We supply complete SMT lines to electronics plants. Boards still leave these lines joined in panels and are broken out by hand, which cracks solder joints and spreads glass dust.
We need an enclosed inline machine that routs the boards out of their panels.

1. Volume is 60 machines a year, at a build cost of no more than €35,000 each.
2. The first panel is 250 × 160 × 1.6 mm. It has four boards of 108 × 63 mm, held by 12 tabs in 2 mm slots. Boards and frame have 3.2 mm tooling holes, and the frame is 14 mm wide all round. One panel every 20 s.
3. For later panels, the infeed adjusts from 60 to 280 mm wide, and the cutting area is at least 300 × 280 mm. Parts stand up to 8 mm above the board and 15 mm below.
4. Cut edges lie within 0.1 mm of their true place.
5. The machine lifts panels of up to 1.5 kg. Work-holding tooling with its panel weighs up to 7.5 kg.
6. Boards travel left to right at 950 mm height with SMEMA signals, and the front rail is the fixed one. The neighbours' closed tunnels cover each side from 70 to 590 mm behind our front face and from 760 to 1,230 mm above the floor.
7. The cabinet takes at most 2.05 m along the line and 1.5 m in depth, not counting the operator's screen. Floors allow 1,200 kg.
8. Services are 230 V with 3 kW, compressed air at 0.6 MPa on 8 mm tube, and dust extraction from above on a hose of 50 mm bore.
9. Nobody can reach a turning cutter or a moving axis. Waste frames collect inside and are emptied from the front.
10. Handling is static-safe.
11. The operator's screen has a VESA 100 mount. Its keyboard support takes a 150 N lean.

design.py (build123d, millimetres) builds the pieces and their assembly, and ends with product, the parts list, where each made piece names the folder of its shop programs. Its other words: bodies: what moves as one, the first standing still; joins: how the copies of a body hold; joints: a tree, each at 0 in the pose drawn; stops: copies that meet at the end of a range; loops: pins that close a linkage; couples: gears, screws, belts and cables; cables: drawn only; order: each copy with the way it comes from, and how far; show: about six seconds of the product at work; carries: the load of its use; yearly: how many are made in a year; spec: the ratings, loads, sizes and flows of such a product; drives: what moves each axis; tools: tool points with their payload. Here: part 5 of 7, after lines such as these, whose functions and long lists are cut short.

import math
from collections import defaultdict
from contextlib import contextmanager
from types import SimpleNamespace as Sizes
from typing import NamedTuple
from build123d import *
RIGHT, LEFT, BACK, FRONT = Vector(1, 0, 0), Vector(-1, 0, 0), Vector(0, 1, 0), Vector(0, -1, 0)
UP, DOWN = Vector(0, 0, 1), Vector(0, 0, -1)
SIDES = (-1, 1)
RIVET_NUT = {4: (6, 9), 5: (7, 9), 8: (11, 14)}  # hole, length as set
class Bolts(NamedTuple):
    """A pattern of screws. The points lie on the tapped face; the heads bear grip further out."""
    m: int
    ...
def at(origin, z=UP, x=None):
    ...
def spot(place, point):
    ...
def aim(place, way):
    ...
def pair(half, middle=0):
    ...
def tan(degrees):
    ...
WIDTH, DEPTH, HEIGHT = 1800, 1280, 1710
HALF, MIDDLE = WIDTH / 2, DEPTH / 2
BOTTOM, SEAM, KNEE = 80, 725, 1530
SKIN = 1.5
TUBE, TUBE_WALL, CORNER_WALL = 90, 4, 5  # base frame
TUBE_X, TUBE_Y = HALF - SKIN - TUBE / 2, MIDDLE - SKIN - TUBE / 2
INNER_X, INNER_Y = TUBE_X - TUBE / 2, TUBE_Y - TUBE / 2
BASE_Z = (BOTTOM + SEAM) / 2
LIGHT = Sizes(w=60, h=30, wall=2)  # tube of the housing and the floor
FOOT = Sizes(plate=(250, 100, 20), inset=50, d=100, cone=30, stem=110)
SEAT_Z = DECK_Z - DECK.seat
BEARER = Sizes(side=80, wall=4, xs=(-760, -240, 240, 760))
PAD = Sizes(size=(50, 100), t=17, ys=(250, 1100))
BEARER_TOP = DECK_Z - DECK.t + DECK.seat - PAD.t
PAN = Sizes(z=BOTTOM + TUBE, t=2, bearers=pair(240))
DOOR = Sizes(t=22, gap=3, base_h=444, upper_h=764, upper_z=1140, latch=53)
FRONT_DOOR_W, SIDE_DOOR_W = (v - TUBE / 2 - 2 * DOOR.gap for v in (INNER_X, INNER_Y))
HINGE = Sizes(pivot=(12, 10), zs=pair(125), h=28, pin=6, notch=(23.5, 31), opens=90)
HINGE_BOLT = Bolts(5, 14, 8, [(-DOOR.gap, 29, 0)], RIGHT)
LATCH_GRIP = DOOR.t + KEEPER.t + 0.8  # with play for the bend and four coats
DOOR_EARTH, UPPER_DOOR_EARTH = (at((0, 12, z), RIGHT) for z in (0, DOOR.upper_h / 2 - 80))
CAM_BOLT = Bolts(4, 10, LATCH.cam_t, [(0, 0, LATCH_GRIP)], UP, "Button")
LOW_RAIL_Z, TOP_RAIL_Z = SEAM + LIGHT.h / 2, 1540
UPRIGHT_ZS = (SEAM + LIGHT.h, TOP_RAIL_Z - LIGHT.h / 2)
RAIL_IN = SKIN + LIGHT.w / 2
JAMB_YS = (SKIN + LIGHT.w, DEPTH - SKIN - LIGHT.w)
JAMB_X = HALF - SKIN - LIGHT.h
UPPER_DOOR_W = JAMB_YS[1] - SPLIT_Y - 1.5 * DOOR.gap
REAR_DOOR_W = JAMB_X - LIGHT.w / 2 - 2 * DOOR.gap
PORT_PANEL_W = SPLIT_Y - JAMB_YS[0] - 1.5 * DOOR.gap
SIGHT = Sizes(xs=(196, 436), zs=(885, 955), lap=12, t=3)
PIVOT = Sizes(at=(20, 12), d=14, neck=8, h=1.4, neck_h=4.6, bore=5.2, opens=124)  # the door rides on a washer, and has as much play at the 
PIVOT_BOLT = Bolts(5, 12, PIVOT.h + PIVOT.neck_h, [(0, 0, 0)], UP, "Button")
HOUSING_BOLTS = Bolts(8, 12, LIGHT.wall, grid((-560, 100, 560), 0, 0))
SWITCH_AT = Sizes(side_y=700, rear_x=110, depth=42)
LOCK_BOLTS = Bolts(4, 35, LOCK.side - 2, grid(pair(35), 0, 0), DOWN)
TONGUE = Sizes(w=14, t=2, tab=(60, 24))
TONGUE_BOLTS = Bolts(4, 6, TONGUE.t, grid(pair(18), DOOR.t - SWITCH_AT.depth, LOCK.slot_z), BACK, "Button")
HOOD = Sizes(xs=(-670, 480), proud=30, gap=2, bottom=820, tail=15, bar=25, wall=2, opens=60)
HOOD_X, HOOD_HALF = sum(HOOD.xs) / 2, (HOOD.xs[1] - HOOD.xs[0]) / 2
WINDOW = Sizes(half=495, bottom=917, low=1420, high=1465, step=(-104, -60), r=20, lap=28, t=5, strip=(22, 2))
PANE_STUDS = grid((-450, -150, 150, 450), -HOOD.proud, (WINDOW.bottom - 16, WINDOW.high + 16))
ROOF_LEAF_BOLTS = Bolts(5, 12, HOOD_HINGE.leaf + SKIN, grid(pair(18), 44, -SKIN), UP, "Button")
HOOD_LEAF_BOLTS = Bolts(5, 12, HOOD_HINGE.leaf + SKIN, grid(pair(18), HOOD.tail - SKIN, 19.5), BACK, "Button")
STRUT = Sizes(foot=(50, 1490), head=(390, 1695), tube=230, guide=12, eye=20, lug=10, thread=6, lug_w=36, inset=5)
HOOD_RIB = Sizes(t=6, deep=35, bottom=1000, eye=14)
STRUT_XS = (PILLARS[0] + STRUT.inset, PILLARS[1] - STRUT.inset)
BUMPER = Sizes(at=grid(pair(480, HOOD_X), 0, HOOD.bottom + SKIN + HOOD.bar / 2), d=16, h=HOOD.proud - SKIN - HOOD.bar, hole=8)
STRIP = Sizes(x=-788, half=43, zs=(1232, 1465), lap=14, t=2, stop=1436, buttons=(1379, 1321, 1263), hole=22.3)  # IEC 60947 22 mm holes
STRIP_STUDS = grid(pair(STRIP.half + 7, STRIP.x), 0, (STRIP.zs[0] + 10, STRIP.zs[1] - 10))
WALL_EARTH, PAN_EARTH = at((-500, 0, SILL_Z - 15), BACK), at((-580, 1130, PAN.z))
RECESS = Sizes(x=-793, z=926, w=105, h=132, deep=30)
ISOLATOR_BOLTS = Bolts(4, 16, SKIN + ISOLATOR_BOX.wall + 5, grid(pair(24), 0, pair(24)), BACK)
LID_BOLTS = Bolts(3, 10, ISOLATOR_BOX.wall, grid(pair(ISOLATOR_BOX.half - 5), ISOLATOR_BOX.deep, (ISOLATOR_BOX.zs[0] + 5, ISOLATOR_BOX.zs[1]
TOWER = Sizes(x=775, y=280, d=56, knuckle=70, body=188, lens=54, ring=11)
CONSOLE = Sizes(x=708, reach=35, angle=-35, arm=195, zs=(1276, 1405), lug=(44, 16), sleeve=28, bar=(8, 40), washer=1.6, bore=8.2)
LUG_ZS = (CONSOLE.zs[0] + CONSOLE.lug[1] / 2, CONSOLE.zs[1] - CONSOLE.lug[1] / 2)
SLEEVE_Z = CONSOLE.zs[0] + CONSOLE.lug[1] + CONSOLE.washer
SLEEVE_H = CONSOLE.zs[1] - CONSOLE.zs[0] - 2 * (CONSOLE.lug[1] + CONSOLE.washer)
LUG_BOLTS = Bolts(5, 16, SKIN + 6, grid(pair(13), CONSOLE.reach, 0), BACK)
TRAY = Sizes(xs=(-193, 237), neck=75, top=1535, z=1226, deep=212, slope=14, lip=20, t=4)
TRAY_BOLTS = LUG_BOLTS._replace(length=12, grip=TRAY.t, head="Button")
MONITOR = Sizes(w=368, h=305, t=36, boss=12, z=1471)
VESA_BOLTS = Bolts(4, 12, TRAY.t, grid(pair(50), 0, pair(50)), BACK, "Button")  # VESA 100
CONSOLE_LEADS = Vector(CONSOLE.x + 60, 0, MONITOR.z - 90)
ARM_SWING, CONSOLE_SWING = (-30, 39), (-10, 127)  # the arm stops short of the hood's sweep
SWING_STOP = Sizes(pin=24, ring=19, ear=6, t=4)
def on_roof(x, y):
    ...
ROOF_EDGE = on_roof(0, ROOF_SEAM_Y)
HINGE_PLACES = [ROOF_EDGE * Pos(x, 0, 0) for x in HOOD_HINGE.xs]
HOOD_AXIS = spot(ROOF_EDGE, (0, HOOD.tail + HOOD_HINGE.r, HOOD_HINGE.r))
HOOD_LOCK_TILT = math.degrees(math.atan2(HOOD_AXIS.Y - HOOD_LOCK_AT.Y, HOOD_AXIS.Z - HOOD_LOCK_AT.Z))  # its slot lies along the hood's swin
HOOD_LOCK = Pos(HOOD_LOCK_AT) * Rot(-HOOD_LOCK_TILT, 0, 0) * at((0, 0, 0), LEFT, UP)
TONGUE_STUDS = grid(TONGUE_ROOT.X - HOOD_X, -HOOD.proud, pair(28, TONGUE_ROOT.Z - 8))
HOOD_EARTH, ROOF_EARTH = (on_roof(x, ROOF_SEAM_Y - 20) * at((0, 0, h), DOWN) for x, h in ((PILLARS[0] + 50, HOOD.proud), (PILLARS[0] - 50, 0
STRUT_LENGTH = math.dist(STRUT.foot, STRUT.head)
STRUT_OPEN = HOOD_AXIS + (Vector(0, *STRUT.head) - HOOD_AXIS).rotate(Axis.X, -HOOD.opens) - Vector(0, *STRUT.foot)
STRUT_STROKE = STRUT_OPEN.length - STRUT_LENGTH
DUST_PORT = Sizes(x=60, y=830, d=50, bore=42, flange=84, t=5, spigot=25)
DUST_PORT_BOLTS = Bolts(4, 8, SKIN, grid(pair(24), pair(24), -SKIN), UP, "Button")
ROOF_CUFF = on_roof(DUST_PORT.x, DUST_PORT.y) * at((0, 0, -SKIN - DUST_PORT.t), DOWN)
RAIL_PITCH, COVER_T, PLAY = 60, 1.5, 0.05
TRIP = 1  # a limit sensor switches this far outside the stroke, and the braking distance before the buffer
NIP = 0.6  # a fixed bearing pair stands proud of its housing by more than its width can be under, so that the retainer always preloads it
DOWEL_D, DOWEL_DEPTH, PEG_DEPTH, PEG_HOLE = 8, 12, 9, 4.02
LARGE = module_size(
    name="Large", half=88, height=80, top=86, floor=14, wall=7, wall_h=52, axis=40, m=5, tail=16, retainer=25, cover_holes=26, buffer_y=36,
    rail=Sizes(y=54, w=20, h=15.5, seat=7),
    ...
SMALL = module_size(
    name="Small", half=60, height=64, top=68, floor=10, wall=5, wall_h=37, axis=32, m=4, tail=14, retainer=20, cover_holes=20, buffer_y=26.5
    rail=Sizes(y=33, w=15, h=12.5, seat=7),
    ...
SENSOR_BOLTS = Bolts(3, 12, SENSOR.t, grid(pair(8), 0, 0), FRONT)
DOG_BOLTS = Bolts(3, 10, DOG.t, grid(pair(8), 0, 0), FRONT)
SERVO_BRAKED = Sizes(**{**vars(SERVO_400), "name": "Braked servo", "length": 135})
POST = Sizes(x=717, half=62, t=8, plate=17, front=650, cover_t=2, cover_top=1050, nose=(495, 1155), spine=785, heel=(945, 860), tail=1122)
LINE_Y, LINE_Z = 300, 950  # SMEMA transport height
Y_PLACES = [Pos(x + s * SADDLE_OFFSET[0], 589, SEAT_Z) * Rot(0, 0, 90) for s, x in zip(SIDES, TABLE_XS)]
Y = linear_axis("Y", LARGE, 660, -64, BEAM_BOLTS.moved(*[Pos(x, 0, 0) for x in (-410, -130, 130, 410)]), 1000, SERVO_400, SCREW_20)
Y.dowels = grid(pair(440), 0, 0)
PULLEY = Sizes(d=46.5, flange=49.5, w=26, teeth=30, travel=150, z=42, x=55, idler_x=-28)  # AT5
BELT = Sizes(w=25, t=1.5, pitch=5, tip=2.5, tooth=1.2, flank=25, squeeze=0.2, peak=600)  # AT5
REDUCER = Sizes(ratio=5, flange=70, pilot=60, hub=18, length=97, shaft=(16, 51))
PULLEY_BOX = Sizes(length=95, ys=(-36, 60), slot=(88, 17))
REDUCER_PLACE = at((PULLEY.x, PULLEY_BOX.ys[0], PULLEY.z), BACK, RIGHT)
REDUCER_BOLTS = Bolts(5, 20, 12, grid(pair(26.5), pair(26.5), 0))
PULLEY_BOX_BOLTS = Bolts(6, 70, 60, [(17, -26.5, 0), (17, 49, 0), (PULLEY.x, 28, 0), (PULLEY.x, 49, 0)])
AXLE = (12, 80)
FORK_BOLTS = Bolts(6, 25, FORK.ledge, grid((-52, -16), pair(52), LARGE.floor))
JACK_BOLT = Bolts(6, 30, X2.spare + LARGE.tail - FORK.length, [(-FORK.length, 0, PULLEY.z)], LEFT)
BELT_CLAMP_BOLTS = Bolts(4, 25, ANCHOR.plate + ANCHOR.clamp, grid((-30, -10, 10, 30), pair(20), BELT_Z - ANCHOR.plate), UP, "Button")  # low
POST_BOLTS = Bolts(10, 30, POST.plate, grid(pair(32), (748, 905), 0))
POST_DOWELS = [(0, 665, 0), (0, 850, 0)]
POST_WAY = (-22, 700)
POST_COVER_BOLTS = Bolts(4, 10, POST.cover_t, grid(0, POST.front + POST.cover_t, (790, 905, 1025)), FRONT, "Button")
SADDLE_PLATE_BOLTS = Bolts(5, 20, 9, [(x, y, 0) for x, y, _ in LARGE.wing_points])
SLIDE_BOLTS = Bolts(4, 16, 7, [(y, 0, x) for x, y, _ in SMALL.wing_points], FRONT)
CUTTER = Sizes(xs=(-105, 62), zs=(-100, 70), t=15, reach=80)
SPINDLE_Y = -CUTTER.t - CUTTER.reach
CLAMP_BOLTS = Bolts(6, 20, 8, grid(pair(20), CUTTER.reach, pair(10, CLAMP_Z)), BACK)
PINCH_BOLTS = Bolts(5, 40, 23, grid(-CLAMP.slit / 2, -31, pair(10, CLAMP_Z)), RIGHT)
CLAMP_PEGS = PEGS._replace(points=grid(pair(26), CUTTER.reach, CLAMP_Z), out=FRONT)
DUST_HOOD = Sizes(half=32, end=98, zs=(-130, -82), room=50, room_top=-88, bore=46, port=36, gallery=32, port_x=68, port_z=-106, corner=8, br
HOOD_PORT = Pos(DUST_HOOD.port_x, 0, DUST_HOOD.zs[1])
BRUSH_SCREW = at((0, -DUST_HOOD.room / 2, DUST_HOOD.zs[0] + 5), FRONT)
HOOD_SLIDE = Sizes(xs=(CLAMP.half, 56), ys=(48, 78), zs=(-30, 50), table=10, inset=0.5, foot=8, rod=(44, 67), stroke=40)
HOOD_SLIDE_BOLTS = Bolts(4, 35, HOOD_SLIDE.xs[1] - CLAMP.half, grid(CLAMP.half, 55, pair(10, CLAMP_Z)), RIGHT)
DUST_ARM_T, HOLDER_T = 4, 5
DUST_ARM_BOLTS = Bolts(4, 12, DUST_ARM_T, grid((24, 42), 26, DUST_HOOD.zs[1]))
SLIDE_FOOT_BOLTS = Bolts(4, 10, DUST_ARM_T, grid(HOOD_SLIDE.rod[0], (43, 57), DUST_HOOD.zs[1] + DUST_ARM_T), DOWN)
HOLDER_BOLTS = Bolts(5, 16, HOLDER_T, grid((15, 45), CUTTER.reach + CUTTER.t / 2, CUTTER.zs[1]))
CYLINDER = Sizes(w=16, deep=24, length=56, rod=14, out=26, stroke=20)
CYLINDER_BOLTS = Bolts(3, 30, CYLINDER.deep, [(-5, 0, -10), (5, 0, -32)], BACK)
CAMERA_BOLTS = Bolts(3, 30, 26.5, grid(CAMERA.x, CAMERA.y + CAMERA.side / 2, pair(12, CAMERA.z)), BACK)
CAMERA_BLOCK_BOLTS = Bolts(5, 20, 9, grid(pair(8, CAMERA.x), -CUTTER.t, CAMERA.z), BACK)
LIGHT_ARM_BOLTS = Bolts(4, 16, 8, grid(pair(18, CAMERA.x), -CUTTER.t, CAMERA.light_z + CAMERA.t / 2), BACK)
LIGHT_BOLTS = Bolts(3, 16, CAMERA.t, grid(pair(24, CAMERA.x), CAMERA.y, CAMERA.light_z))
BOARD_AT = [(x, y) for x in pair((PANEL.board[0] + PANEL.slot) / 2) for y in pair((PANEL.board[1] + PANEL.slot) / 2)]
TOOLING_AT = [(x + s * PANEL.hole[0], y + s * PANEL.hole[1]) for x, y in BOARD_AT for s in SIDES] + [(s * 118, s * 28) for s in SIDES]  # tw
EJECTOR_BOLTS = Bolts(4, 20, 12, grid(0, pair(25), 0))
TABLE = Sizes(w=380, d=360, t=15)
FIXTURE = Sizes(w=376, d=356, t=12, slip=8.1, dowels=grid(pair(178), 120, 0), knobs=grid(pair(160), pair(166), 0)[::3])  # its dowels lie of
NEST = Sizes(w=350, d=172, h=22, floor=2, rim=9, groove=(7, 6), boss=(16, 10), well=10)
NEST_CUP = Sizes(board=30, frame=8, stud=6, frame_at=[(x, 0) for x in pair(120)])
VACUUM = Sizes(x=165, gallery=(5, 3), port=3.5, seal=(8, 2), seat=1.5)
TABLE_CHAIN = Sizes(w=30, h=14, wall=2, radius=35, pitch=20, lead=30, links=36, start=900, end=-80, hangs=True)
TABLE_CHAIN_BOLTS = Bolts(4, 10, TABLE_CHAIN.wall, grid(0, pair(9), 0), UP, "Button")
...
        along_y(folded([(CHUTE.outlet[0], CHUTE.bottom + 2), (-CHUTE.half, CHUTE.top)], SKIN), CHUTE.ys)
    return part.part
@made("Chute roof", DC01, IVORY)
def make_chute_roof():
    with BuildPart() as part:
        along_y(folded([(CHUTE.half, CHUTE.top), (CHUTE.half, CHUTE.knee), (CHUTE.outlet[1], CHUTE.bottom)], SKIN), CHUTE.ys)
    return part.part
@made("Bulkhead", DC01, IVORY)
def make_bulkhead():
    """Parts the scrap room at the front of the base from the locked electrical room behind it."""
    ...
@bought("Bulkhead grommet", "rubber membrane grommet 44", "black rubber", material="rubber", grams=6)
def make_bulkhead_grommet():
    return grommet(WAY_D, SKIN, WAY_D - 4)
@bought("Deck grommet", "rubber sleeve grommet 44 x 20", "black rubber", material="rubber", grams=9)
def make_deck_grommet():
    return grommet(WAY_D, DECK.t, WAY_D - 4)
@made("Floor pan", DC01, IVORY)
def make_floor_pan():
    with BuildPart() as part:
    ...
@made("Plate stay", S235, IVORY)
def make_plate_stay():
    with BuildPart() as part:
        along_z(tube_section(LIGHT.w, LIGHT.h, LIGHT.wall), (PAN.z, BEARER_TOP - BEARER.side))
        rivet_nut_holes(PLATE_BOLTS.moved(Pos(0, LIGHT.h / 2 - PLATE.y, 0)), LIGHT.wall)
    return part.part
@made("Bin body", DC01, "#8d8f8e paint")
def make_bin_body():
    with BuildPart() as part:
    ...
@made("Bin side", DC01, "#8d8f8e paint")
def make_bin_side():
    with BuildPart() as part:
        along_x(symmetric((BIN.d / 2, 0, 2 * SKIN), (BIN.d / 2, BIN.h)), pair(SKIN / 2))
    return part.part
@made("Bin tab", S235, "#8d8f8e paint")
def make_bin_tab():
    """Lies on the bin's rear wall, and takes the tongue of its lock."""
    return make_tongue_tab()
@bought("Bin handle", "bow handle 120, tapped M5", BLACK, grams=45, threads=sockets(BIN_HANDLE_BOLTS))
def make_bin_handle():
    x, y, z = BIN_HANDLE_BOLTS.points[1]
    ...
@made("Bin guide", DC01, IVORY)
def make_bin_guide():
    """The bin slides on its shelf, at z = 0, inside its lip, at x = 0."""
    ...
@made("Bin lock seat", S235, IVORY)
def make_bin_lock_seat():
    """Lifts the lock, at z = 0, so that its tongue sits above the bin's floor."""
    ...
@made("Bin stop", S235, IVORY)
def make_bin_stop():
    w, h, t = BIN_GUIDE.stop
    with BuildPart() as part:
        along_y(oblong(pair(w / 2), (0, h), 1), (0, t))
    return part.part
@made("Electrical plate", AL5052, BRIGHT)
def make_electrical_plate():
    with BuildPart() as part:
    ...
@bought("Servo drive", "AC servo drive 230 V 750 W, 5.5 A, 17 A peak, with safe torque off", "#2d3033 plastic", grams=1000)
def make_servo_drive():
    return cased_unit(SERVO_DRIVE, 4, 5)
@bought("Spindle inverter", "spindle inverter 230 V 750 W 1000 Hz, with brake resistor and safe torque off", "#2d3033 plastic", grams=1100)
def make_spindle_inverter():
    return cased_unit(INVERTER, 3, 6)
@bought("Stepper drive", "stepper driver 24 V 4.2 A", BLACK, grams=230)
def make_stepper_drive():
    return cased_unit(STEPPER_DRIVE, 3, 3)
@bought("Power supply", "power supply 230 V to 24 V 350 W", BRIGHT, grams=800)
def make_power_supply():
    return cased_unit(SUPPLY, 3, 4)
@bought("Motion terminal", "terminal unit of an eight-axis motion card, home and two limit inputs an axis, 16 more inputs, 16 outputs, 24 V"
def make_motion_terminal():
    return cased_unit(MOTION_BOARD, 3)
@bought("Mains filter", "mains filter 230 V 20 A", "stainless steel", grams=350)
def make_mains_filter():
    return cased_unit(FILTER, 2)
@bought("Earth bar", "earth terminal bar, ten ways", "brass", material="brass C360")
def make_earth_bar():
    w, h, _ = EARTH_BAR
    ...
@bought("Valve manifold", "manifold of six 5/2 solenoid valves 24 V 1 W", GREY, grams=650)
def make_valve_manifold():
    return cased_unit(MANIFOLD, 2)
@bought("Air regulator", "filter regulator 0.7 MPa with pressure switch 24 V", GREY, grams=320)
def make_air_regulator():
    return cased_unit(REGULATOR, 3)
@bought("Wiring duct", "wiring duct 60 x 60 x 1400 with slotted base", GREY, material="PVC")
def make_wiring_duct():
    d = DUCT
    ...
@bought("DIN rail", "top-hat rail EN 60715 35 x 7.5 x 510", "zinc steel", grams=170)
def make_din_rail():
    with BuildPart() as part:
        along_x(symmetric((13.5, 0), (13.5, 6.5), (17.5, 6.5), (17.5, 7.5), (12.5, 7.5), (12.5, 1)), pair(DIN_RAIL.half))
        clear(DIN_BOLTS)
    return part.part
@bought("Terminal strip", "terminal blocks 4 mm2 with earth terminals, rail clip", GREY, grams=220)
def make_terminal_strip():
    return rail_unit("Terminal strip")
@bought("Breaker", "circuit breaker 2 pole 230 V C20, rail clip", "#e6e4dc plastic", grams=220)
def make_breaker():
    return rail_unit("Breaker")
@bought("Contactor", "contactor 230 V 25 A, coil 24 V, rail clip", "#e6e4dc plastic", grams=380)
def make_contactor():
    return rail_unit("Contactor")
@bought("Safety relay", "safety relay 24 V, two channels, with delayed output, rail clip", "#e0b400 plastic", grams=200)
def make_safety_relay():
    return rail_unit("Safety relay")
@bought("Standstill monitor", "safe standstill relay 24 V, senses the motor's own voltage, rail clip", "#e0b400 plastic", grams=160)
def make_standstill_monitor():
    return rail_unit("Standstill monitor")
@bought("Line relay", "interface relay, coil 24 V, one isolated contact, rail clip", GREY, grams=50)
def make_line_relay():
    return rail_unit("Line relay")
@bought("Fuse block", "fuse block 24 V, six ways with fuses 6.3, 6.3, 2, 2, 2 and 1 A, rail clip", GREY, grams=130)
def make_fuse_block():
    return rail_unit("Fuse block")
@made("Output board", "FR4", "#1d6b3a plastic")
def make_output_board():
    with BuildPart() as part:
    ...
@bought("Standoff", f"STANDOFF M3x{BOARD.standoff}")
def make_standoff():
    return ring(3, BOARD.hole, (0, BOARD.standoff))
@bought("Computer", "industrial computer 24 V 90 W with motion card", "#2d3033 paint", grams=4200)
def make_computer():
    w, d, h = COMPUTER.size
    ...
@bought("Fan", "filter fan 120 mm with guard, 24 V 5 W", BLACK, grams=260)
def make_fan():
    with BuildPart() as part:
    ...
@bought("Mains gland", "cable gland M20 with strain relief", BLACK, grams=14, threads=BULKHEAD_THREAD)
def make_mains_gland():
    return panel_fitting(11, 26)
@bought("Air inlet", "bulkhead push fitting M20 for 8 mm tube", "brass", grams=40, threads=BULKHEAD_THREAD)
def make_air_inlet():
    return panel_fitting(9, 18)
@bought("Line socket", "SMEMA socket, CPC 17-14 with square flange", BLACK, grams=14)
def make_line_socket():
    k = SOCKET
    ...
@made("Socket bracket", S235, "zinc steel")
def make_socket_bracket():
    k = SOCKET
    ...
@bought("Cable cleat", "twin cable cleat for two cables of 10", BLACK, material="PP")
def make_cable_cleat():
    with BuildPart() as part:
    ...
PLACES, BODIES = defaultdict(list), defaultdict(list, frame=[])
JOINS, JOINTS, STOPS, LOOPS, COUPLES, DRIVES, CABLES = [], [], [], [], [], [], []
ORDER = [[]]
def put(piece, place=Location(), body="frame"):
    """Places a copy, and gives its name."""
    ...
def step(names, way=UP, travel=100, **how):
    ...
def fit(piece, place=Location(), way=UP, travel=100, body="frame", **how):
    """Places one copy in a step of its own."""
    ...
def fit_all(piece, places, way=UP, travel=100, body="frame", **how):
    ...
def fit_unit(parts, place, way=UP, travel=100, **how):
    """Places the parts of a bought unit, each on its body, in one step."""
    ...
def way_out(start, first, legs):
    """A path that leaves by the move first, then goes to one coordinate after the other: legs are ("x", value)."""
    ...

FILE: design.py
def screw(bolts, place=Location(), body="frame", via=None):
    """Drives the screws of a pattern, with medium thread locker; via is their way out of a closed room."""
    name, bolts = f"{bolts.head} screw M{bolts.m}x{bolts.length}", bolts.moved(place)
    PIECES[name] = {"bought": f"{'ISO4762' if bolts.head == 'Cap' else 'ISO7380'} M{bolts.m}x{bolts.length}"}
    heads = [at(p + bolts.out * bolts.grip, bolts.out) for p in bolts.points]
    if via:
        return [fit(name, head, body=body, path=way_out(head.position, bolts.out * (bolts.length + 2), via)) for head in heads]
    return fit_all(name, heads, bolts.out, bolts.length + 2, body)


def join(how, first, *others):
    JOINS.extend([first, other, how] for other in others)
    return first


def set_rivet_nuts(wall, bolts, body="frame"):
    name, length = f"Rivet nut M{bolts.m}", RIVET_NUT[bolts.m][1]
    PIECES[name] = {"bought": f"flush blind rivet nut M{bolts.m}", "finish": "zinc steel", "threads": [thread(bolts.m, (0, 0, 0), (0, 0, -length), male=False)]}
    join("crimp", wall, *fit_all(name, [at(p, bolts.out) for p in bolts.points], bolts.out, length + 6, body))


def set_pegs(host, pegs, body):
    join("press", host, *fit_all("Dowel 4x16", [at(p + pegs.out * pegs.grip, -pegs.out) for p in pegs.points], pegs.out, pegs.length, body))


def joint(name, kind, on, place, point, axis, span=None, **more):
    """A joint that moves the body of its own name."""
    JOINTS.append({"name": name, "type": kind, "on": on, "moves": name, "at": list(spot(place, point)),
                   "axis": list(aim(place, axis)), **({"range": list(span)} if span else {}), **more})


def stop(name, value, *between):
    STOPS.append({"joint": name, "at": value, "between": list(between)})


@contextmanager
def group(name, way=UP, travel=100, **how):
    """What is fitted inside is built on the bench, and goes in as one."""
    ORDER.append([])
    yield
    steps = ORDER.pop()
    ORDER[-1].append({"group": name, "steps": steps})
    step(["@" + name], way, travel, **how)


def copies(piece, shape):
    return [place * shape for place in PLACES[piece]]


def door_place(hinge_edge, toward_latch, inward):
    return at(hinge_edge, toward_latch.cross(inward), toward_latch)


BASE_DOORS = [
    *[(f"{end} {hand} door", piece, FRONT_DOOR_W, door_place((s * (INNER_X - DOOR.gap), y, BASE_Z), LEFT * s, inward))
      for end, piece, y, inward in (("front", "Front door", 0, BACK), ("rear", "Vented door", DEPTH, FRONT))
      for hand, s in (("left", -1), ("right", 1))],
    *[(f"{hand} {end} side door", "Side door", SIDE_DOOR_W, door_place((s * HALF, MIDDLE + e * (INNER_Y - DOOR.gap), BASE_Z), FRONT * e, LEFT * s))
      for hand, s in (("left", -1), ("right", 1)) for end, e in (("front", -1), ("rear", 1))]]
UPPER_DOORS = [
    *[(f"upper {hand} door", "Upper side door", UPPER_DOOR_W, door_place((s * HALF, JAMB_YS[1] - DOOR.gap, DOOR.upper_z), FRONT, LEFT * s))
      for hand, s in (("left", -1), ("right", 1))],
    *[(f"upper rear {hand} door", piece, REAR_DOOR_W, door_place((s * (JAMB_X - DOOR.gap), DEPTH, DOOR.upper_z), LEFT * s, FRONT))
      for hand, piece, s in (("left", "Rear door", -1), ("right", "Sight door", 1))]]
KEEPERS = {}


def weld_keeper(door, onto, overlap=0):
    name, _, w, place = door
    KEEPERS[name] = join("weld", fit("Keeper", place * Pos(w + DOOR.gap + overlap, DOOR.t, 0), aim(place, LEFT), 30), onto)


def earth_stud(sheet, place, t, body="frame"):
    """The sheet is masked round the stud when it is painted."""
    join("press", sheet, fit("Earth stud", place, aim(place, DOWN), 30, body))
    fit("Locking nut M4", place * Pos(0, 0, t), aim(place, UP), 20, body)  # the lead's ring lug and toothed washer under it are left off


def build_base():
    """MIG-welded tube frame; the skins are stitched on and ground flush."""
    corners = [(sx, sy) for sy in SIDES for sx in SIDES]
    feet = [Pos(sx * (HALF - SKIN - FOOT.inset), MIDDLE + sy * (MIDDLE - SKIN - FOOT.inset), 0) * Rot(0, 0, 90 + 90 * sx) for sx, sy in corners]
    under = BOTTOM - FOOT.plate[2]
    plates = fit_all("Foot plate", [f * Pos(0, 0, under) for f in feet])
    posts = fit_all("Corner post", [Pos(sx * TUBE_X, MIDDLE + sy * TUBE_Y, BASE_Z) * Rot(0, 0, turn) for (sx, sy), turn in zip(corners, (0, 90, -90, 180))])
    long_at, end_at = [(0, y) for y in pair(TUBE_Y, MIDDLE)], [(x, MIDDLE) for x in pair(TUBE_X)]
    spans = [posts[:2], posts[2:], posts[::2], posts[1::2]]
    lower = fit_all("Bottom rail", [Pos(*p, BOTTOM + TUBE / 2) for p in long_at]) + fit_all("End rail", [Pos(*p, BOTTOM + TUBE / 2) for p in end_at])
    for k, (plate, post) in enumerate(zip(plates, posts)):
        join("weld", plate, post, lower[k // 2])
    joists = fit_all("Floor bearer", [Pos(x, MIDDLE, PAN.z - LIGHT.h / 2) for x in PAN.bearers])
    for joist in joists:
        join("weld", joist, *lower[:2])
    with group("floor pan"):
        pan = join("weld", fit("Floor pan", Pos(0, 0, PAN.z)), *joists, *lower)
        earth_stud(pan, PAN_EARTH, PAN.t)
        for bolts in PAN_BOLTS:
            set_rivet_nuts(pan, bolts)
    centres = fit_all("Centre post", [Pos(*p, BASE_Z) for p in long_at + end_at])
    upper = fit_all("Top rail", [Pos(*p, SEAM - TUBE / 2) for p in long_at]) + fit_all("End rail", [Pos(*p, SEAM - TUBE / 2) for p in end_at])
    for low, high, centre, ends in zip(lower, upper, centres, spans):
        join("weld", low, centre, *ends)
        join("weld", high, centre, *ends)
    stays = fit_all("Plate stay", [Pos(x, PLATE.y - LIGHT.h / 2, 0) for x in PAN.bearers])
    with group("deck bearers", UP, 600):
        wall = join("weld", fit("Bulkhead"), pan, *centres[2:])
        bearers = fit_all("Deck bearer", [Pos(x, MIDDLE, BEARER_TOP - BEARER.side / 2) for x in BEARER.xs], BACK, 600)
        with group("chute", DOWN, 150):
            sheets = [fit("Chute slope"), fit("Chute roof")]
            for s, y in zip(SIDES, CHUTE.ys):
                join("weld", fit("Chute side", Pos(0, y + s * SKIN / 2, 0), BACK * s), *sheets, *bearers[1:3])
    for s in SIDES:
        guide = Pos(BIN_PLACE.position.X + s * (BIN.w / 2 + SKIN + BIN_GUIDE.play), sum(BIN_GUIDE.ys) / 2, BIN_PLACE.position.Z) * Rot(0, 0, 90 - 90 * s)
        back_stop = BIN_PLACE * Pos(s * 120, BIN.d / 2, -BIN_GUIDE.h)
        join("weld", pan, *[fit(piece, place, path=[[0, 0, 20], [0, -700, 0]]) for piece, place in (("Bin stop", back_stop), ("Bin guide", guide))])
    lock_seat = join("weld", fit("Bin lock seat", BIN_LOCK, path=[[0, 0, 20], [0, -700, 0]]), pan)
    set_rivet_nuts(lock_seat, LOCK_BOLTS.moved(BIN_LOCK))
    for x, stay, joist, bearer in zip(PAN.bearers, stays, joists, bearers[1:]):
        set_rivet_nuts(join("weld", stay, joist, bearer), PLATE_BOLTS.moved(Pos(x, 0, 0)))
    for x, bearer in zip(BEARER.xs, bearers):
        join("weld", bearer, *upper[:2], *fit_all("Deck pad", [Pos(x, y, BEARER_TOP) for y in PAD.ys]))
    for rail, p in zip(upper, long_at):
        set_rivet_nuts(rail, HOUSING_BOLTS.moved(Pos(*p, SEAM)))
    for k, door in enumerate(BASE_DOORS):
        weld_keeper(door, centres[k // 2])
    skins = [("Long skin", (0, SKIN), FRONT), ("Long skin", (0, DEPTH - SKIN), BACK), ("End skin", (SKIN - HALF, MIDDLE), LEFT), ("End skin", (HALF - SKIN, MIDDLE), RIGHT)]
    for (piece, p, out), low, high, centre in zip(skins, lower, upper, centres):
        join("weld", fit(piece, at((*p, BASE_Z), out, UP.cross(out)), out), low, high, centre)
    with group("feet", DOWN, 80):
        fit_all("Levelling foot", feet)
        fit_all("Foot nut", [f * Pos(0, 0, under - 14.8) for f in feet])


def fit_latch_body(name, latch):
    parts = {"Latch body": name, "Latch handle": f"{name} latch"}
    if name.startswith("left"):
        parts["Latch key"] = f"{name} latch"
    lock = fit_unit(parts, latch, aim(latch, DOWN), 40)
    fit("Latch nut", latch * Pos(0, 0, SKIN), aim(latch, UP), 40, name)
    joint(f"{name} latch", "hinge", name, latch, (0, 0, 0), UP, (0, 90), holds_by=lock[:2])


def hang_door(name, leaf, place, latch, pivot, opens, via):
    """The cam that holds a door against its keeper, and the door's joint."""
    spindle = latch * Pos(0, 0, LATCH_GRIP)
    cam = fit("Latch cam", spindle, body=f"{name} latch", path=way_out(spindle.position, aim(latch, UP) * 15, via))
    screw(CAM_BOLT, latch, f"{name} latch", via)
    joint(name, "hinge", "frame", place, (*pivot, 0), DOWN, (0, opens), after={f"{name} latch": 90}, holds_by=[cam, KEEPERS[name]])
    stop(name, 0, leaf, KEEPERS[name])


def build_base_doors():
    for name, piece, w, place in BASE_DOORS:
        latch, hinges = place * at((w - DOOR.latch, 0, 0), BACK, RIGHT), [place * Pos(0, 0, z) for z in HINGE.zs]
        with group(name, aim(place, FRONT), 80):
            leaf = fit(piece, place, body=name)
            earth_stud(leaf, place * DOOR_EARTH, SKIN, name)
            for hinge in hinges:
                join("weld", leaf, fit_unit({"Hinge block": "frame", "Hinge pin": name}, hinge, aim(place, BACK), 40)[1])
            fit_latch_body(name, latch)
        corner = place.position
        via = [("x", math.copysign(BEARER.xs[-1], corner.X)), ("y", 1140 if corner.Y > MIDDLE else 140), ("x", math.copysign(680, corner.X)), ("z", LINE_Z)]
        screw(HINGE_BOLT.moved(*hinges), via=via)
        hang_door(name, leaf, place, latch, HINGE.pivot, HINGE.opens, via[2:] if piece == "Side door" else via[1::2])


def through_port(side):
    return [("z", DOOR.upper_z), ("y", LINE_Y), ("x", side * (HALF + 200))]


def door_pivots(place):
    """The lower one, then the upper."""
    return [at(spot(place, (*PIVOT.at, 0)) + UP * s * (UPRIGHT_ZS[1] - DOOR.upper_z), DOWN * s) for s in SIDES]


def lock_place(door):
    """Under the lintel, with y inward."""
    _, piece, _, place = door
    from_hinge = (JAMB_YS[1] - SWITCH_AT.side_y if piece == "Upper side door" else JAMB_X - SWITCH_AT.rear_x) - DOOR.gap
    return at(spot(place, (from_hinge, SWITCH_AT.depth, 0)) + UP * (UPRIGHT_ZS[1] - DOOR.upper_z), UP, aim(place, BACK).cross(UP))


def build_upper_doors():
    for (name, piece, w, place), lock in zip(UPPER_DOORS, map(lock_place, UPPER_DOORS)):
        latch = place * at((w - DOOR.latch, 0, 0), BACK, RIGHT)
        bushes = door_pivots(place)
        with group(name, aim(place, FRONT), 80):
            leaf = fit(piece, place, body=name)
            earth_stud(leaf, place * UPPER_DOOR_EARTH, SKIN, name)
            join("weld", leaf, fit("Tongue tab", lock, aim(place, BACK), 30, name))
            fit("Door tongue", lock, aim(place, BACK), 30, name)
            screw(TONGUE_BOLTS, lock, name)
            fit("Friction washer", bushes[0] * Pos(0, 0, PIVOT.h), DOWN, 20)
            for bush in bushes:
                fit("Pivot bush", bush, aim(bush, DOWN), 20)
            if piece == "Sight door":
                join("glue", leaf, fit("Sight pane", at((sum(SIGHT.xs) / 2, DEPTH - SKIN, sum(SIGHT.zs) / 2), FRONT, RIGHT), FRONT, 40, name))  # foam tape
            fit_latch_body(name, latch)
        side = math.copysign(1, place.position.X)
        via = [("x", side * (HALF - 50)), *through_port(side)] if piece == "Upper side door" else [("y", DEPTH - 50), ("z", 1470), ("x", 300), ("y", -200)]
        for bush in bushes:
            screw(PIVOT_BOLT, bush, via=via)
        hang_door(name, leaf, place, latch, PIVOT.at, PIVOT.opens, via)


def build_housing():
    """MIG-welded light tube frame under stitched skins, with its controls."""
    with group("housing", path=[[0, 39, 0], [0, 0, 30], [-40, 0, 0], [0, 0, 1070]]):
        sills = [fit("Front sill rail", Pos(0, RAIL_IN, LOW_RAIL_Z))]
        sides = fit_all("Side sill rail", [Pos(x, JAMB_YS[1], LOW_RAIL_Z) for x in pair(HALF - RAIL_IN)])
        sills.append(fit("Rear sill rail", Pos(0, DEPTH - RAIL_IN, LOW_RAIL_Z)))
        for side in sides:
            join("weld", side, *sills)
        corner_xs = pair(JAMB_X + LIGHT.h / 2)
        front = fit_all("Upright", [Pos(x, RAIL_IN, UPRIGHT_ZS[0]) for x in (*corner_xs, STRUT_XS[1] + LIGHT.h / 2)])
        front.insert(2, fit("Lock upright", Pos(STRUT_XS[0] - LIGHT.h / 2, RAIL_IN, UPRIGHT_ZS[0])))
        rear = fit_all("Upright", [Pos(x, DEPTH - RAIL_IN, UPRIGHT_ZS[0]) for x in corner_xs] + [Pos(0, DEPTH - SKIN - LIGHT.h / 2, UPRIGHT_ZS[0]) * Rot(0, 0, 90)])
        join("weld", sills[0], *front)
        join("weld", sills[1], *rear)
        lintel = join("weld", fit("Rear lintel", Pos(0, DEPTH - RAIL_IN, TOP_RAIL_Z)), *rear)
        lintels = fit_all("Side lintel", [Pos(x, JAMB_YS[1], TOP_RAIL_Z) for x in pair(HALF - RAIL_IN)])
        for s, x, post in zip(SIDES, STRUT_XS, front[2:]):
            join("weld", fit("Strut lug", Pos(x - s * STRUT.lug / 2, *STRUT.foot), LEFT * s), post)
        for door in UPPER_DOORS[2:]:
            weld_keeper(door, rear[2])
        for (*_, place), rails in zip(UPPER_DOORS, [*zip(sides, lintels), *[(sills[1], lintel)] * 2]):
            for bush, rail in zip(door_pivots(place), rails):
                set_rivet_nuts(rail, PIVOT_BOLT.moved(bush))
        walls = []
        for k, s in enumerate(SIDES):
            join("weld", lintels[k], lintel, front[k])
            walls.append(join("weld", fit("Side wall", Pos(s * (HALF - SKIN / 2), 0, 0), RIGHT * s), front[k], rear[k], lintels[k], sides[k]))
            place = door_place((s * HALF, JAMB_YS[0] + DOOR.gap, DOOR.upper_z), BACK, LEFT * s)
            tabs = [(Pos(-DOOR.gap, DOOR.t, z) * Rot(0, 180, 0), front[k]) for z in pair(300)]
            tabs += [(Pos(PORT_PANEL_W - 50, DOOR.t, e * s * (UPRIGHT_ZS[1] - DOOR.upper_z)) * Rot(0, -90 * e * s, 0), rail) for e, rail in zip(SIDES, (sides[k], lintels[k]))]
            tabs = [join("weld", fit("Keeper", place * tab, LEFT * s), rail) for tab, rail in tabs]
            panel = join("weld", fit(("Left port panel", "Right port panel")[k], place, RIGHT * s), *tabs)
            weld_keeper(UPPER_DOORS[k], panel, overlap=SKIN + 2)
        header = join("weld", fit("Roof header", ROOF_EDGE), *walls)
        set_rivet_nuts(header, ROOF_LEAF_BOLTS.moved(*HINGE_PLACES).moved(Pos(HOOD_X, 0, 0)))
        back = join("weld", fit("Rear wall", Pos(0, DEPTH, 0), BACK), sills[1], lintel, *walls)
        roof = join("weld", fit("Roof"), header, back, *walls)
        with group("front wall", (FRONT + UP).normalized()):
            face = join("weld", fit("Front wall"), roof, sills[0], *front[2:], *walls)
            studs = [at(p, BACK) for p in STRIP_STUDS]
            join("press", face, *fit_all("Wall stud", studs, FRONT, 30))
            for stud in (WALL_EARTH, ROOF_EARTH):
                earth_stud(face, stud, SKIN)
        recess = Pos(RECESS.x, RECESS.deep, RECESS.z)
        join("weld", face, fit("Isolator recess", recess, BACK))
        join("weld", fit("Console backing", way=BACK), front[1], front[3])

        fit("Control strip", Pos(STRIP.x, SKIN, 0), BACK)
        fit_all("Nut M4", [stud * Pos(0, 0, SKIN + STRIP.t) for stud in studs], BACK, 20)
        buttons = [at((STRIP.x, SKIN, z), FRONT) for z in (STRIP.stop, *STRIP.buttons)]
        fit("Stop button", buttons[0], FRONT)
        fit_all("Push button", buttons[1:], FRONT)
        fit_all("Button nut", [button * Pos(0, 0, -STRIP.t - 4) for button in buttons], BACK)
        handle = fit_unit({"Isolator plate": "frame", "Isolator knob": "isolator"}, recess, FRONT)
        joint("isolator", "hinge", "frame", recess, (0, 0, 0), FRONT, (0, 90), holds_by=handle)
        fit("Isolator box", recess, BACK)
        fit("Isolator", recess, BACK)
        screw(ISOLATOR_BOLTS, recess)
        fit_all("Mains gland", [recess * at(p, DOWN) for p in BOX_GLANDS], DOWN, 20)
        fit("Isolator lid", recess, BACK)
        screw(LID_BOLTS, recess)
        locks = [("Door lock", lock_place(door)) for door in UPPER_DOORS] + [("Hood lock", HOOD_LOCK)]
        for (piece, lock), rail in zip(locks, [*lintels, lintel, lintel, front[2]]):
            set_rivet_nuts(rail, LOCK_BOLTS.moved(lock))
            fit(piece, lock, aim(lock, DOWN))
            screw(LOCK_BOLTS, lock)
        port = on_roof(DUST_PORT.x, DUST_PORT.y)
        spigot = fit("Dust port", port, aim(port, DOWN))
        screw(DUST_PORT_BOLTS, port)
        fit_cuff(spigot, ROOF_CUFF)
        join("snap", fit("Wall grommet", at(CONSOLE_LEADS, FRONT), FRONT), face)
        for point in BUMPER.at:
            join("snap", fit("Hood bumper", at(point, FRONT), FRONT), face)

        foot = on_roof(TOWER.x, TOWER.y)
        tower, z = [put("Tower foot", foot)], TOWER.body
        for piece in ("Green lens", "Tower ring", "Amber lens", "Tower ring", "Red lens", "Tower cap"):
            tower.append(put(piece, Pos(foot.position + UP * z)))
            z += TOWER.lens if "lens" in piece else TOWER.ring
        step(tower, aim(foot, UP))
        fit("Nut M20", foot * Pos(0, 0, -SKIN - 10), aim(foot, DOWN))
    for s in SIDES:
        screw(HOUSING_BOLTS, Pos(0, MIDDLE + s * TUBE_Y, SEAM), via=[("z", 1300), ("y", MIDDLE + s * (MIDDLE - 75)), ("x", 300), ("y", MIDDLE + s * (MIDDLE + 200))])


def build_hood():
    middle, hinges = Pos(HOOD_X, 0, 0), [Pos(HOOD_X, 0, 0) * place for place in HINGE_PLACES]
    with group("hood", path=[[0, -80, 80 * tan(HOOD_LOCK_TILT)], [0, -360, 360]]):
        frame = fit("Window frame", middle, body="hood")
        studs, lock_studs = ([middle * at(p, BACK) for p in points] for points in (PANE_STUDS, TONGUE_STUDS))
        join("press", frame, *fit_all("Window stud", studs + lock_studs, FRONT, 30, "hood"))
        bar = join("weld", fit("Hood sill bar", Pos(HOOD_X, SKIN - HOOD.proud + HOOD.bar / 2, HOOD.bottom + SKIN + HOOD.bar / 2), BACK, body="hood"), frame)
        cheeks = fit_all("Hood cheek", [Pos(x, 0, 0) for x in pair(HOOD_HALF - SKIN / 2, HOOD_X)], body="hood")
        join("weld", frame, *cheeks)
        with group("hood top", aim(ROOF_EDGE, UP)):
            top = join("weld", fit("Hood top", middle, body="hood"), frame, *cheeks)
            earth_stud(top, HOOD_EARTH, SKIN, "hood")
        ribs = fit_all("Hood rib", [Pos(x - s * (STRUT.lug - HOOD_RIB.t / 2), 0, 0) for s, x in zip(SIDES, STRUT_XS)], DOWN * 0.8 + BACK * 0.6, body="hood")
        for rib in ribs:
            join("weld", rib, top, frame)
        with group("hinge bar", aim(ROOF_EDGE, DOWN)):
            set_rivet_nuts(join("weld", fit("Hood hinge bar", middle * ROOF_EDGE, body="hood"), top, *ribs), HOOD_LEAF_BOLTS.moved(*hinges), "hood")
        fit("Hood tongue", way=BACK, body="hood")
        fit_all("Locking nut M4", [stud * Pos(0, 0, SKIN + TONGUE.t) for stud in lock_studs], BACK, 20, "hood")
        fit("Window", Pos(HOOD_X, SKIN - HOOD.proud, 0), BACK, body="hood")
        fit_all("Window strip", [Pos(HOOD_X, y + SKIN + WINDOW.t, z) for _, y, z in PANE_STUDS[:2]], BACK, body="hood")
        fit_all("Locking nut M4", [stud * Pos(0, 0, SKIN + WINDOW.t + WINDOW.strip[1]) for stud in studs], BACK, 20, "hood")
    for hinge in hinges:
        fit_unit({"Roof leaf": "frame", "Hood leaf": "hood"}, hinge, aim(hinge, UP))
        screw(ROOF_LEAF_BOLTS, hinge)
        screw(HOOD_LEAF_BOLTS, hinge, "hood")
    joint("hood", "hinge", "frame", middle, HOOD_AXIS, LEFT, (0, HOOD.opens), holds_by="hand")  # weight and lock keep it shut, the gas springs keep it open
    stop("hood", 0, bar, "Hood bumper-1")
    foot, head = Vector(0, *STRUT.foot), Vector(0, *STRUT.head)
    for s, x, hand, kind in zip(SIDES, STRUT_XS, ("left", "right"), ("Locking", "Gas")):
        tube, rod = f"{hand} gas spring", f"{hand} gas spring rod"
        place = at(head + RIGHT * (x - s * (STRUT.lug + STRUT.eye / 2)), (foot - head).normalized(), RIGHT)  # rod down, so its seal lies in the oil
        strut = fit_unit({f"{kind} spring tube": tube, f"{kind} spring rod": rod}, place, path=[[-40 * s, 0, 0], [0, 0, -505], [0, 70, 0], [700 * s, 0, 0]])
        for end, body in ((foot, "frame"), (head, "hood")):
            lug = end + RIGHT * (x - s * STRUT.lug)
            fit("Shoulder screw", at(lug, LEFT * s), body=body, path=way_out(lug, LEFT * s * 35, through_port(s)))
        joint(rod, "hinge", "frame", place, (0, 0, STRUT_LENGTH), RIGHT, (0, round(STRUT_OPEN.get_angle(head - foot) + 1)))
        joint(tube, "slide", rod, place, (0, 0, STRUT.tube), DOWN, (0, round(STRUT_STROKE, 2)))
        stop("hood", HOOD.opens, *strut)
        LOOPS.append({"between": [tube, "hood"], "at": list(place.position), "axis": list(RIGHT)})


ARM = Pos(CONSOLE.x, -CONSOLE.reach, 0) * Rot(0, 0, CONSOLE.angle)
HANGER = ARM * Pos(CONSOLE.arm, -CONSOLE.reach, 0)


def build_console():
    """Each pivot bolt squeezes its sleeve between two nylon washers."""
    wall_lugs = [Pos(CONSOLE.x, -CONSOLE.reach, z) for z in LUG_ZS]
    tray_lugs = [ARM * Pos(CONSOLE.arm, 0, z) * Rot(0, 0, 180) for z in LUG_ZS]
    pivots, toward = [ARM, ARM * Pos(CONSOLE.arm, 0, 0)], aim(ARM, FRONT)

    def pivot_bolt(pivot, body):
        washers = fit_all("Friction washer", [pivot * Pos(0, 0, z) for z in (SLEEVE_Z - CONSOLE.washer, SLEEVE_Z + SLEEVE_H)], aim(ARM, RIGHT), 40, body)
        screw(Bolts(8, 140, CONSOLE.zs[1] - CONSOLE.zs[0], [(0, 0, CONSOLE.zs[0])]), pivot, body)
        fit("Pivot nut", pivot * at((0, 0, CONSOLE.zs[0]), DOWN), DOWN, 20, body)
        return washers[0]

    def stop_pin(lugs, place, body):
        return join("press", fit("Dowel 8x24", place * Pos(0, SWING_STOP.pin, -CONSOLE.lug[1] / 2), DOWN, 30, body), lugs[0])

    wall_pin = stop_pin(fit_all("Console lug", wall_lugs, FRONT), wall_lugs[0], "frame")
    screw(LUG_BOLTS.moved(*wall_lugs))
    with group("console arm", FRONT):
        bar = fit("Arm bar", ARM * Pos(0, 0, SLEEVE_Z + 6), body="console arm")
        sleeves = fit_all("Arm sleeve", [pivot * Pos(0, 0, SLEEVE_Z) for pivot in pivots], body="console arm")
        join("weld", bar, *sleeves)
        collars = [join("weld", fit(piece, pivot * Pos(0, 0, SLEEVE_Z + 1.5), DOWN, body="console arm"), sleeve)
                   for piece, pivot, sleeve in zip(("Arm stop", "Console stop"), pivots, sleeves)]
    joint("console arm", "hinge", "frame", ARM, (0, 0, SLEEVE_Z), UP, ARM_SWING, holds_by=[pivot_bolt(ARM, "frame"), sleeves[0]])
    with group("console", toward):
        tray = fit("Keyboard tray", HANGER, body="console")
        tray_pin = stop_pin(fit_all("Console lug", tray_lugs, -toward, body="console"), tray_lugs[0], "console")
        screw(TRAY_BOLTS.moved(*tray_lugs), body="console")
        fit("Monitor", HANGER * Pos(0, -TRAY.t, MONITOR.z), toward, body="console")
        screw(VESA_BOLTS, HANGER * Pos(0, -TRAY.t, MONITOR.z), "console")
    joint("console", "hinge", "console arm", pivots[1], (0, 0, SLEEVE_Z), UP, CONSOLE_SWING, holds_by=[pivot_bolt(pivots[1], "console"), sleeves[1]])
    for name, swing, collar, pin in zip(("console arm", "console"), (ARM_SWING, CONSOLE_SWING), collars, (wall_pin, tray_pin)):
        for end in swing:
            stop(name, end, collar, pin)
    keyboard = HANGER * Pos(TRAY.xs[0] + 170, 0, TRAY.z) * Rot(TRAY.slope, 0, 0) * Pos(0, 2 * TRAY.t - TRAY.deep, TRAY.t)
    join("rests", fit("Keyboard", keyboard, aim(keyboard, UP), 30, "console"), tray)


def bearing(kind, place, way, body):
    """Gives the inner and the outer ring."""
    return fit_unit({f"{kind} inner ring": body[1], f"{kind} outer ring": body[0]}, place, way, 60)


def fit_servo(motor, place, on, turns):
    pieces = fit_unit({motor.name: on, f"{motor.name} rotor": turns}, place, aim(place, DOWN), 60)
    screw(motor_bolts(motor), place, on)
    return pieces


def fit_buffer(s, place, way, on):
    fit(f"{s.name} buffer", place * at(s.buffer_stud.points[0], way), aim(place, way), 8, on)


def build_screw_drive(a, name, place, on):
    """Ball screw, bearing blocks and motor are built on the bench and lowered into the beam."""
    s, turns, kind = a.size, f"{name} screw", a.name.rstrip("12") if a.size is SMALL else a.name
    drive, tail = place * Pos(a.zone, 0, 0), place * Pos(-a.zone, 0, 0)
    slide, ahead, above = place * Pos(a.drawn, 0, 0), aim(place, RIGHT), aim(place, UP)

    def on_axis(x):
        return place * at((x - NIP, 0, s.axis), RIGHT)

    with group(f"{name} drive", above):
        shaft, ball_nut = step([put(f"{a.name} ball screw", place * Pos(-NIP, 0, 0), turns), put(f"{kind} ball nut", slide, name)])
        fit(f"{kind} nut housing", slide, ahead, a.zone - a.drawn + 100, name)
        screw(nut_bolts(a), slide, name)
        with group(f"{name} drive housing", ahead):
            fit(f"{kind} drive housing", drive, body=on)
            inner, _ = bearing(f"{s.name} pair", on_axis(a.zone), -ahead, (on, turns))
            fit(f"{s.name} retainer", drive, -ahead, body=on)
            screw(s.retainer_bolts, drive, on)
            fit_buffer(s, drive, LEFT, on)
        fit(f"{s.name} locknut", on_axis(a.zone + s.fixed[2]), ahead, body=turns)
        hub = fit(f"{kind} coupling", on_axis(a.zone + s.drive.coupling[1]), ahead, body=turns)
        motor = fit_servo(a.motor, drive * motor_place(s), on, turns)
        join("clamp", hub, shaft, motor[1])
        join("press", shaft, inner, bearing(f"{s.name} tail", on_axis(-a.zone - 2 - s.loose[2]), -ahead, (on, turns))[0])
        fit(f"{s.name} tail block", tail, -ahead, body=on)
        fit_buffer(s, tail, RIGHT, on)
    screw(s.drive_bolts, drive, on)  # both blocks are tightened with the screw dialled parallel to the rails
    screw(s.tail_bolts, tail, on)
    joint(turns, "hinge", on, drive, (s.fixed[2] / 2, 0, s.axis), RIGHT)
    COUPLES.append({"follows": turns, "drive": name, "ratio": -360 / a.screw.lead, "between": [shaft, ball_nut], "unit": True})
    return motor, a.screw.lead


def build_belt_drive(a, name, place, on):
    """Servo, planetary reducer and pulley at one end, the tensioning idler at the other."""
    drive, tail, slide = (place * Pos(x, 0, 0) for x in (a.zone, -a.zone, a.drawn))
    gear, idler, across = drive * REDUCER_PLACE, tail * at((PULLEY.idler_x, 0, PULLEY.z), BACK, RIGHT), aim(place, BACK)
    with group(f"{name} drive"):
        fit("Pulley housing", drive)
        with group(f"{name} reducer", -across):
            _, output, sun = fit_unit({"Reducer case": on, "Reducer output": f"{name} pulley", "Reducer input": f"{name} rotor"}, gear)
            pulley = join("clamp", fit("Drive pulley", gear * Pos(0, 0, -PULLEY_BOX.ys[0]), across, body=f"{name} pulley"), output)
        screw(REDUCER_BOLTS, gear)
        motor = fit_servo(a.motor, gear * Pos(0, 0, -REDUCER.length) * Rot(0, 0, 180), on, f"{name} rotor")
        join("clamp", sun, motor[1])
        fit_buffer(a.size, drive, LEFT, on)
    screw(PULLEY_BOX_BOLTS, drive)
    with group(f"{name} idler"):
        fork = fit("Idler fork", tail)
        wheel, hub = fit_unit({"Idler wheel": f"{name} idler", "Idler hub": on}, idler)
        join("press", fit("Idler axle", idler * Pos(0, 0, -AXLE[1] / 2), -across), fork, hub)
        fit_buffer(a.size, tail, RIGHT, on)
    screw(FORK_BOLTS, tail)
    fit("Belt anchor", slide, body=name)
    anchor = fit("Tooth plate", slide, body=name)
    joint(f"{name} pulley", "hinge", on, gear, (0, 0, 0), UP)
    joint(f"{name} rotor", "hinge", on, gear, (0, 0, -REDUCER.length), UP)
    joint(f"{name} idler", "hinge", on, idler, (0, 0, 0), UP)
    COUPLES.extend([
        {"follows": f"{name} pulley", "drive": name, "ratio": 360 / PULLEY.travel, "between": [pulley, anchor], "belt": "Transfer belt-1"},
        {"follows": f"{name} idler", "drive": f"{name} pulley", "between": [wheel, pulley], "belt": "Transfer belt-1"},
        {"follows": f"{name} rotor", "drive": f"{name} pulley", "ratio": REDUCER.ratio, "between": [sun, output], "unit": True}])
    return motor, PULLEY.travel / REDUCER.ratio


def dowel_beam(a, place, hosts):
    for point, host in zip(a.dowels, hosts):
        join("press", host, fit("Dowel 8x24", place * Pos(point) * Pos(0, 0, -DOWEL_DEPTH)))


def build_module(a, name, place, on="frame"):
    """A covered linear axis. Gives the place of its saddle's top."""
    s, above, slide = a.size, aim(place, UP), place * Pos(a.drawn, 0, 0)
    fit(f"{a.name} beam", place, above, body=on)
    if s is LARGE:
        screw(a.feet, place, on)
    rails = [place * Pos(0, y, 0) for y in pair(s.rail.y)]
    fit_all(f"{a.name} rail", rails, above, body=on)
    screw(a.rail_bolts.moved(*rails), body=on)
    for row in (s.block_places[2:], s.block_places[:2]):
        fit_all(f"{s.name} guide block", [slide * p for p in row], aim(place, LEFT), a.drawn - a.ends[0] + s.saddle.length / 2, name)
    motor, lead = (build_screw_drive if a.screw else build_belt_drive)(a, name, place, on)
    carriage = fit(f"{s.name} saddle", slide, above, body=name)
    screw(s.block_bolts.moved(*s.block_places), slide, name)
    screw(s.arm_bolts, slide, name)  # tightened with the saddle at the fixed bearing, which lines the nut up
    set_pegs(carriage, s.wing_pegs.moved(slide * Pos(0, 0, s.top)), name)
    for nipples in s.nipples:
        fit_all("Grease nipple", [slide * at(p, nipples.out) for p in nipples.points], aim(place, nipples.out), 10, name)
    if a.spare:
        fit("End block", place * Pos(a.ends[0] + s.tail, 0, 0))
        screw(s.tail_bolts, place * Pos(a.ends[0] + s.tail, 0, 0))
    if not a.screw:
        fit("Transfer belt", place, in_place="threaded")
        fit("Belt clamp", slide, body=name)
        screw(BELT_CLAMP_BOLTS, slide, name)
        screw(JACK_BOLT, place * Pos(-a.zone, 0, 0))
    fit("Sensor dog", slide * s.dog_place, above, body=name)
    screw(DOG_BOLTS, slide * s.dog_place, name)
    fit_all("Limit sensor", [place * p for p in a.sensors], aim(place, FRONT), 20, on)
    fit("Sensor splitter", place * a.splitter, aim(place, FRONT), 20, on)
    screw(SENSOR_BOLTS.moved(*a.sensors, a.splitter), place, on)
    lid = fit(f"{a.name} cover", place, above, body=on)
    screw(a.cover_bolts, place, on)
    if a.screw:
        join("snap", fit("Cover plug", place * Pos(a.grease_x, 0, s.height), above, 20, on), lid)

    thrust = round(0.9 * a.motor.torque * 2000 * math.pi / lead)
    span = pair(a.stroke / 2 + TRIP + s.braking, -a.drawn)  # from buffer to buffer; the controller keeps to the stroke, inside the limit sensors
    joint(name, "slide", on, slide, (0, 0, s.deck), RIGHT, span)
    for k, end in enumerate(span):
        stop(name, end, carriage, f"{s.name} buffer-{len(PLACES[s.name + ' buffer']) - k}")
    DRIVES.append({"joint": name, "by": motor, "rated": thrust, "peak": 3 * thrust if a.screw else BELT.peak, "speed": a.speed, "brake": a.motor is SERVO_BRAKED})
    return Pos(spot(slide, (0, 0, s.top)))


TOPS = {}


def build_tables():
    for side, hand, name, place, run in zip(SIDES, ("Left", "Right"), ("Y1", "Y2"), Y_PLACES, TABLE_CHAIN_RUNS):
        dowel_beam(Y, place, ["Deck-1"] * 2)
        top = TOPS[name] = build_module(Y, name, place) * saddle_place(side).inverse()
        fixture, chain_end = top * Pos(0, 0, TABLE.t), top * under_table(side, TABLE_CHAIN.end, FRONT)
        nest = fixture * Pos(0, 0, FIXTURE.t)
        with group(f"{name} table"):
            plate = fit(f"{hand} table", top, body=name)
            join("press", plate, *fit_all("Dowel 8x24", [top * Pos(p) for p in FIXTURE.dowels], body=name))
            fit("Ejector", top * under_table(side), DOWN, body=name)
            screw(EJECTOR_BOLTS, top * under_table(side), name)
            step([put("Table chain run", run), put("Table chain bend", chain_end * Pos(0, 0, TABLE_CHAIN.h) * Rot(180, 0, 0), name)], DOWN)
            screw(TABLE_CHAIN_BOLTS, chain_end, name)
        screw(SADDLE_PLATE_BOLTS, top * saddle_place(side) * Rot(0, 0, 90), name)
        screw(TABLE_CHAIN_BOLTS, run * Pos(10, 0, 0))
        fit_all("Port seal", [fixture * Pos(x, 0, -VACUUM.seat / 2) for x in pair(VACUUM.x)], body=name)
        fit("Fixture plate", fixture, body=name)
        fit_all("Thumbscrew", [nest * Pos(p) for p in FIXTURE.knobs], body=name)
        holder = fit("Nest", nest, body=name)
        screw(NEST_BOLTS, nest, name)
        join("press", holder, *fit_all("Tooling pin", [nest * Pos(*p) for p in TOOLING_AT], body=name))
        for p in BOARD_AT + NEST_CUP.frame_at:
            fit_unit({"Cup fitting": name, "Nest cup" if p in BOARD_AT else "Nest frame cup": name}, nest * Pos(*p, NEST.boss[1]))
    join("rests", fit("Panel", TOPS["Y1"] * Pos(0, 0, TABLE.t + FIXTURE.t + NEST.h), body="Y1"), "Nest-1")

def build_posts():
    """The posts are MAG welded, stress relieved and milled as a pair, then dowelled and bolted to the deck."""
    for s, hand in zip(SIDES, ("Left", "Right")):
        x, cheeks = s * POST.x, [Pos(x, 0, 0) for x in pair(POST.half - POST.t / 2, s * POST.x)]
        join("press", "Deck-1", *fit_all("Dowel 8x24", [Pos(x, y, SEAT_Z - DOWEL_DEPTH) for _, y, _ in POST_DOWELS]))
        with group(f"{hand.lower()} post"):
            foot = fit("Post foot", Pos(x, 0, SEAT_Z))
            webs = [fit(piece, Pos(x, y - 6, POST_FOOT_TOP)) for piece, y in (("Tall web", POST.spine), ("Short web", POST.heel[0]))]
            sides = fit_all("Post side", cheeks, UP, 500)
            caps = [fit(f"{hand} {end} cap", Pos(0, 0, z)) for end, z in (("front", FRONT_CAP_Z), ("rear", REAR_CAP_Z))]
            for side in sides:
                join("weld", side, foot, *webs, *caps)
            if s < 0:
                join("weld", caps[0], fit("Pulley shelf", Pos(0, 0, FRONT_CAP_Z), LEFT))
        screw(POST_BOLTS, Pos(x, 0, SEAT_Z), via=[("z", POST.cover_top)])
        if s < 0:
            join("snap", fit("Post grommet", Pos(x - POST_WAY[0], POST_WAY[1], POST_FOOT_TOP), path=[[0, 0, 60], [0, -120, 0]]), "Deck-1")
        fit("Post cover", Pos(x, 0, 0), FRONT)
        screw(POST_COVER_BOLTS.moved(*cheeks))


def fit_cylinder(name, place, on, way):
    pieces = fit_unit({"Cylinder": on, "Cylinder rod": name}, place, way, 30)
    screw(CYLINDER_BOLTS, place, on)
    joint(name, "slide", on, place, (0, CYLINDER.rod, 0), DOWN, (0, CYLINDER.stroke))
    DRIVES.append({"joint": name, "by": pieces, "rated": 25, "peak": 39, "speed": 200})


def fit_cuff(spigot, place, body="frame"):
    cuff = fit("Hose cuff", place, aim(place, UP), 40, body)
    join("clamp", fit("Hose clip", place, aim(place, UP), 40, body), cuff)
    join("press", cuff, spigot)


def build_cutter(slide):
    spindle = TOPS["spindle"] = slide * Pos(0, SPINDLE_Y, 0)
    with group("cutter", FRONT):
        set_pegs(fit("Cutter plate", slide, body="Z1"), CLAMP_PEGS.moved(spindle), "Z1")
        clamp = fit("Spindle clamp", spindle, FRONT, body="Z1")
        screw(CLAMP_BOLTS, spindle, "Z1")
        fit("Light arm", slide, FRONT, body="Z1")
        screw(LIGHT_ARM_BOLTS, slide, "Z1")
        fit("Ring light", slide, DOWN, body="Z1")
        screw(LIGHT_BOLTS, slide, "Z1")
        with group("camera", FRONT):
            fit("Camera block", slide, body="Z1")
            fit("Camera", slide, FRONT, body="Z1")
            screw(CAMERA_BOLTS, slide, "Z1")
        screw(CAMERA_BLOCK_BOLTS, slide, "Z1")
    screw(SLIDE_BOLTS, slide, "Z1")
    motor = fit_unit({"Spindle": "Z1", "Spindle rotor": "spindle"}, spindle, UP, 150)
    join("clamp", clamp, motor[0])
    screw(PINCH_BOLTS, spindle, "Z1")
    join("clamp", motor[1], fit("Router bit", spindle, DOWN, 25, "spindle"))
    joint("spindle", "hinge", "Z1", spindle, (0, 0, 0), DOWN)
    DRIVES.append({"joint": "spindle", "by": motor, "rated": 0.08, "peak": 0.12, "speed": 360000})
    lift = fit_unit({"Hood slide": "Z1", "Hood slide table": "dust hood"}, spindle, RIGHT, 40)
    screw(HOOD_SLIDE_BOLTS, spindle, "Z1")
    joint("dust hood", "slide", "Z1", spindle, (*HOOD_SLIDE.rod, HOOD_SLIDE.zs[0]), UP, (0, HOOD_SLIDE.stroke))
    DRIVES.append({"joint": "dust hood", "by": lift, "rated": 55, "peak": 86, "speed": 200})
    with group("dust hood", DOWN, 120):
        hood = fit("Dust hood", spindle, body="dust hood")
        spigot = fit("Hose spigot", spindle * HOOD_PORT, body="dust hood")
        join("press", hood, spigot, fit("Core plug", spindle * at((DUST_HOOD.end, 0, DUST_HOOD.port_z), RIGHT), RIGHT, body="dust hood"))
        fit("Brush ring", spindle * Pos(0, 0, DUST_HOOD.zs[0]), DOWN, body="dust hood")
        fit("Set screw M4x5", spindle * BRUSH_SCREW * Pos(0, 0, 5 - PLAY), FRONT, 20, "dust hood")
        fit("Dust hood arm", spindle, body="dust hood")
        screw(DUST_ARM_BOLTS, spindle, "dust hood")
        fit_cuff(spigot, spindle * HOOD_PORT, "dust hood")
    screw(SLIDE_FOOT_BOLTS, spindle, "dust hood")
    holder = fit("Hose holder", spindle, body="Z1")
    screw(HOLDER_BOLTS, spindle, "Z1")
    TOPS["hose"] = spindle * Pos(DUST_HOOD.port_x, 0, CUTTER.zs[1] + HOLDER_T)
    join("snap", fit("Hose grommet", TOPS["hose"], body="Z1"), holder)
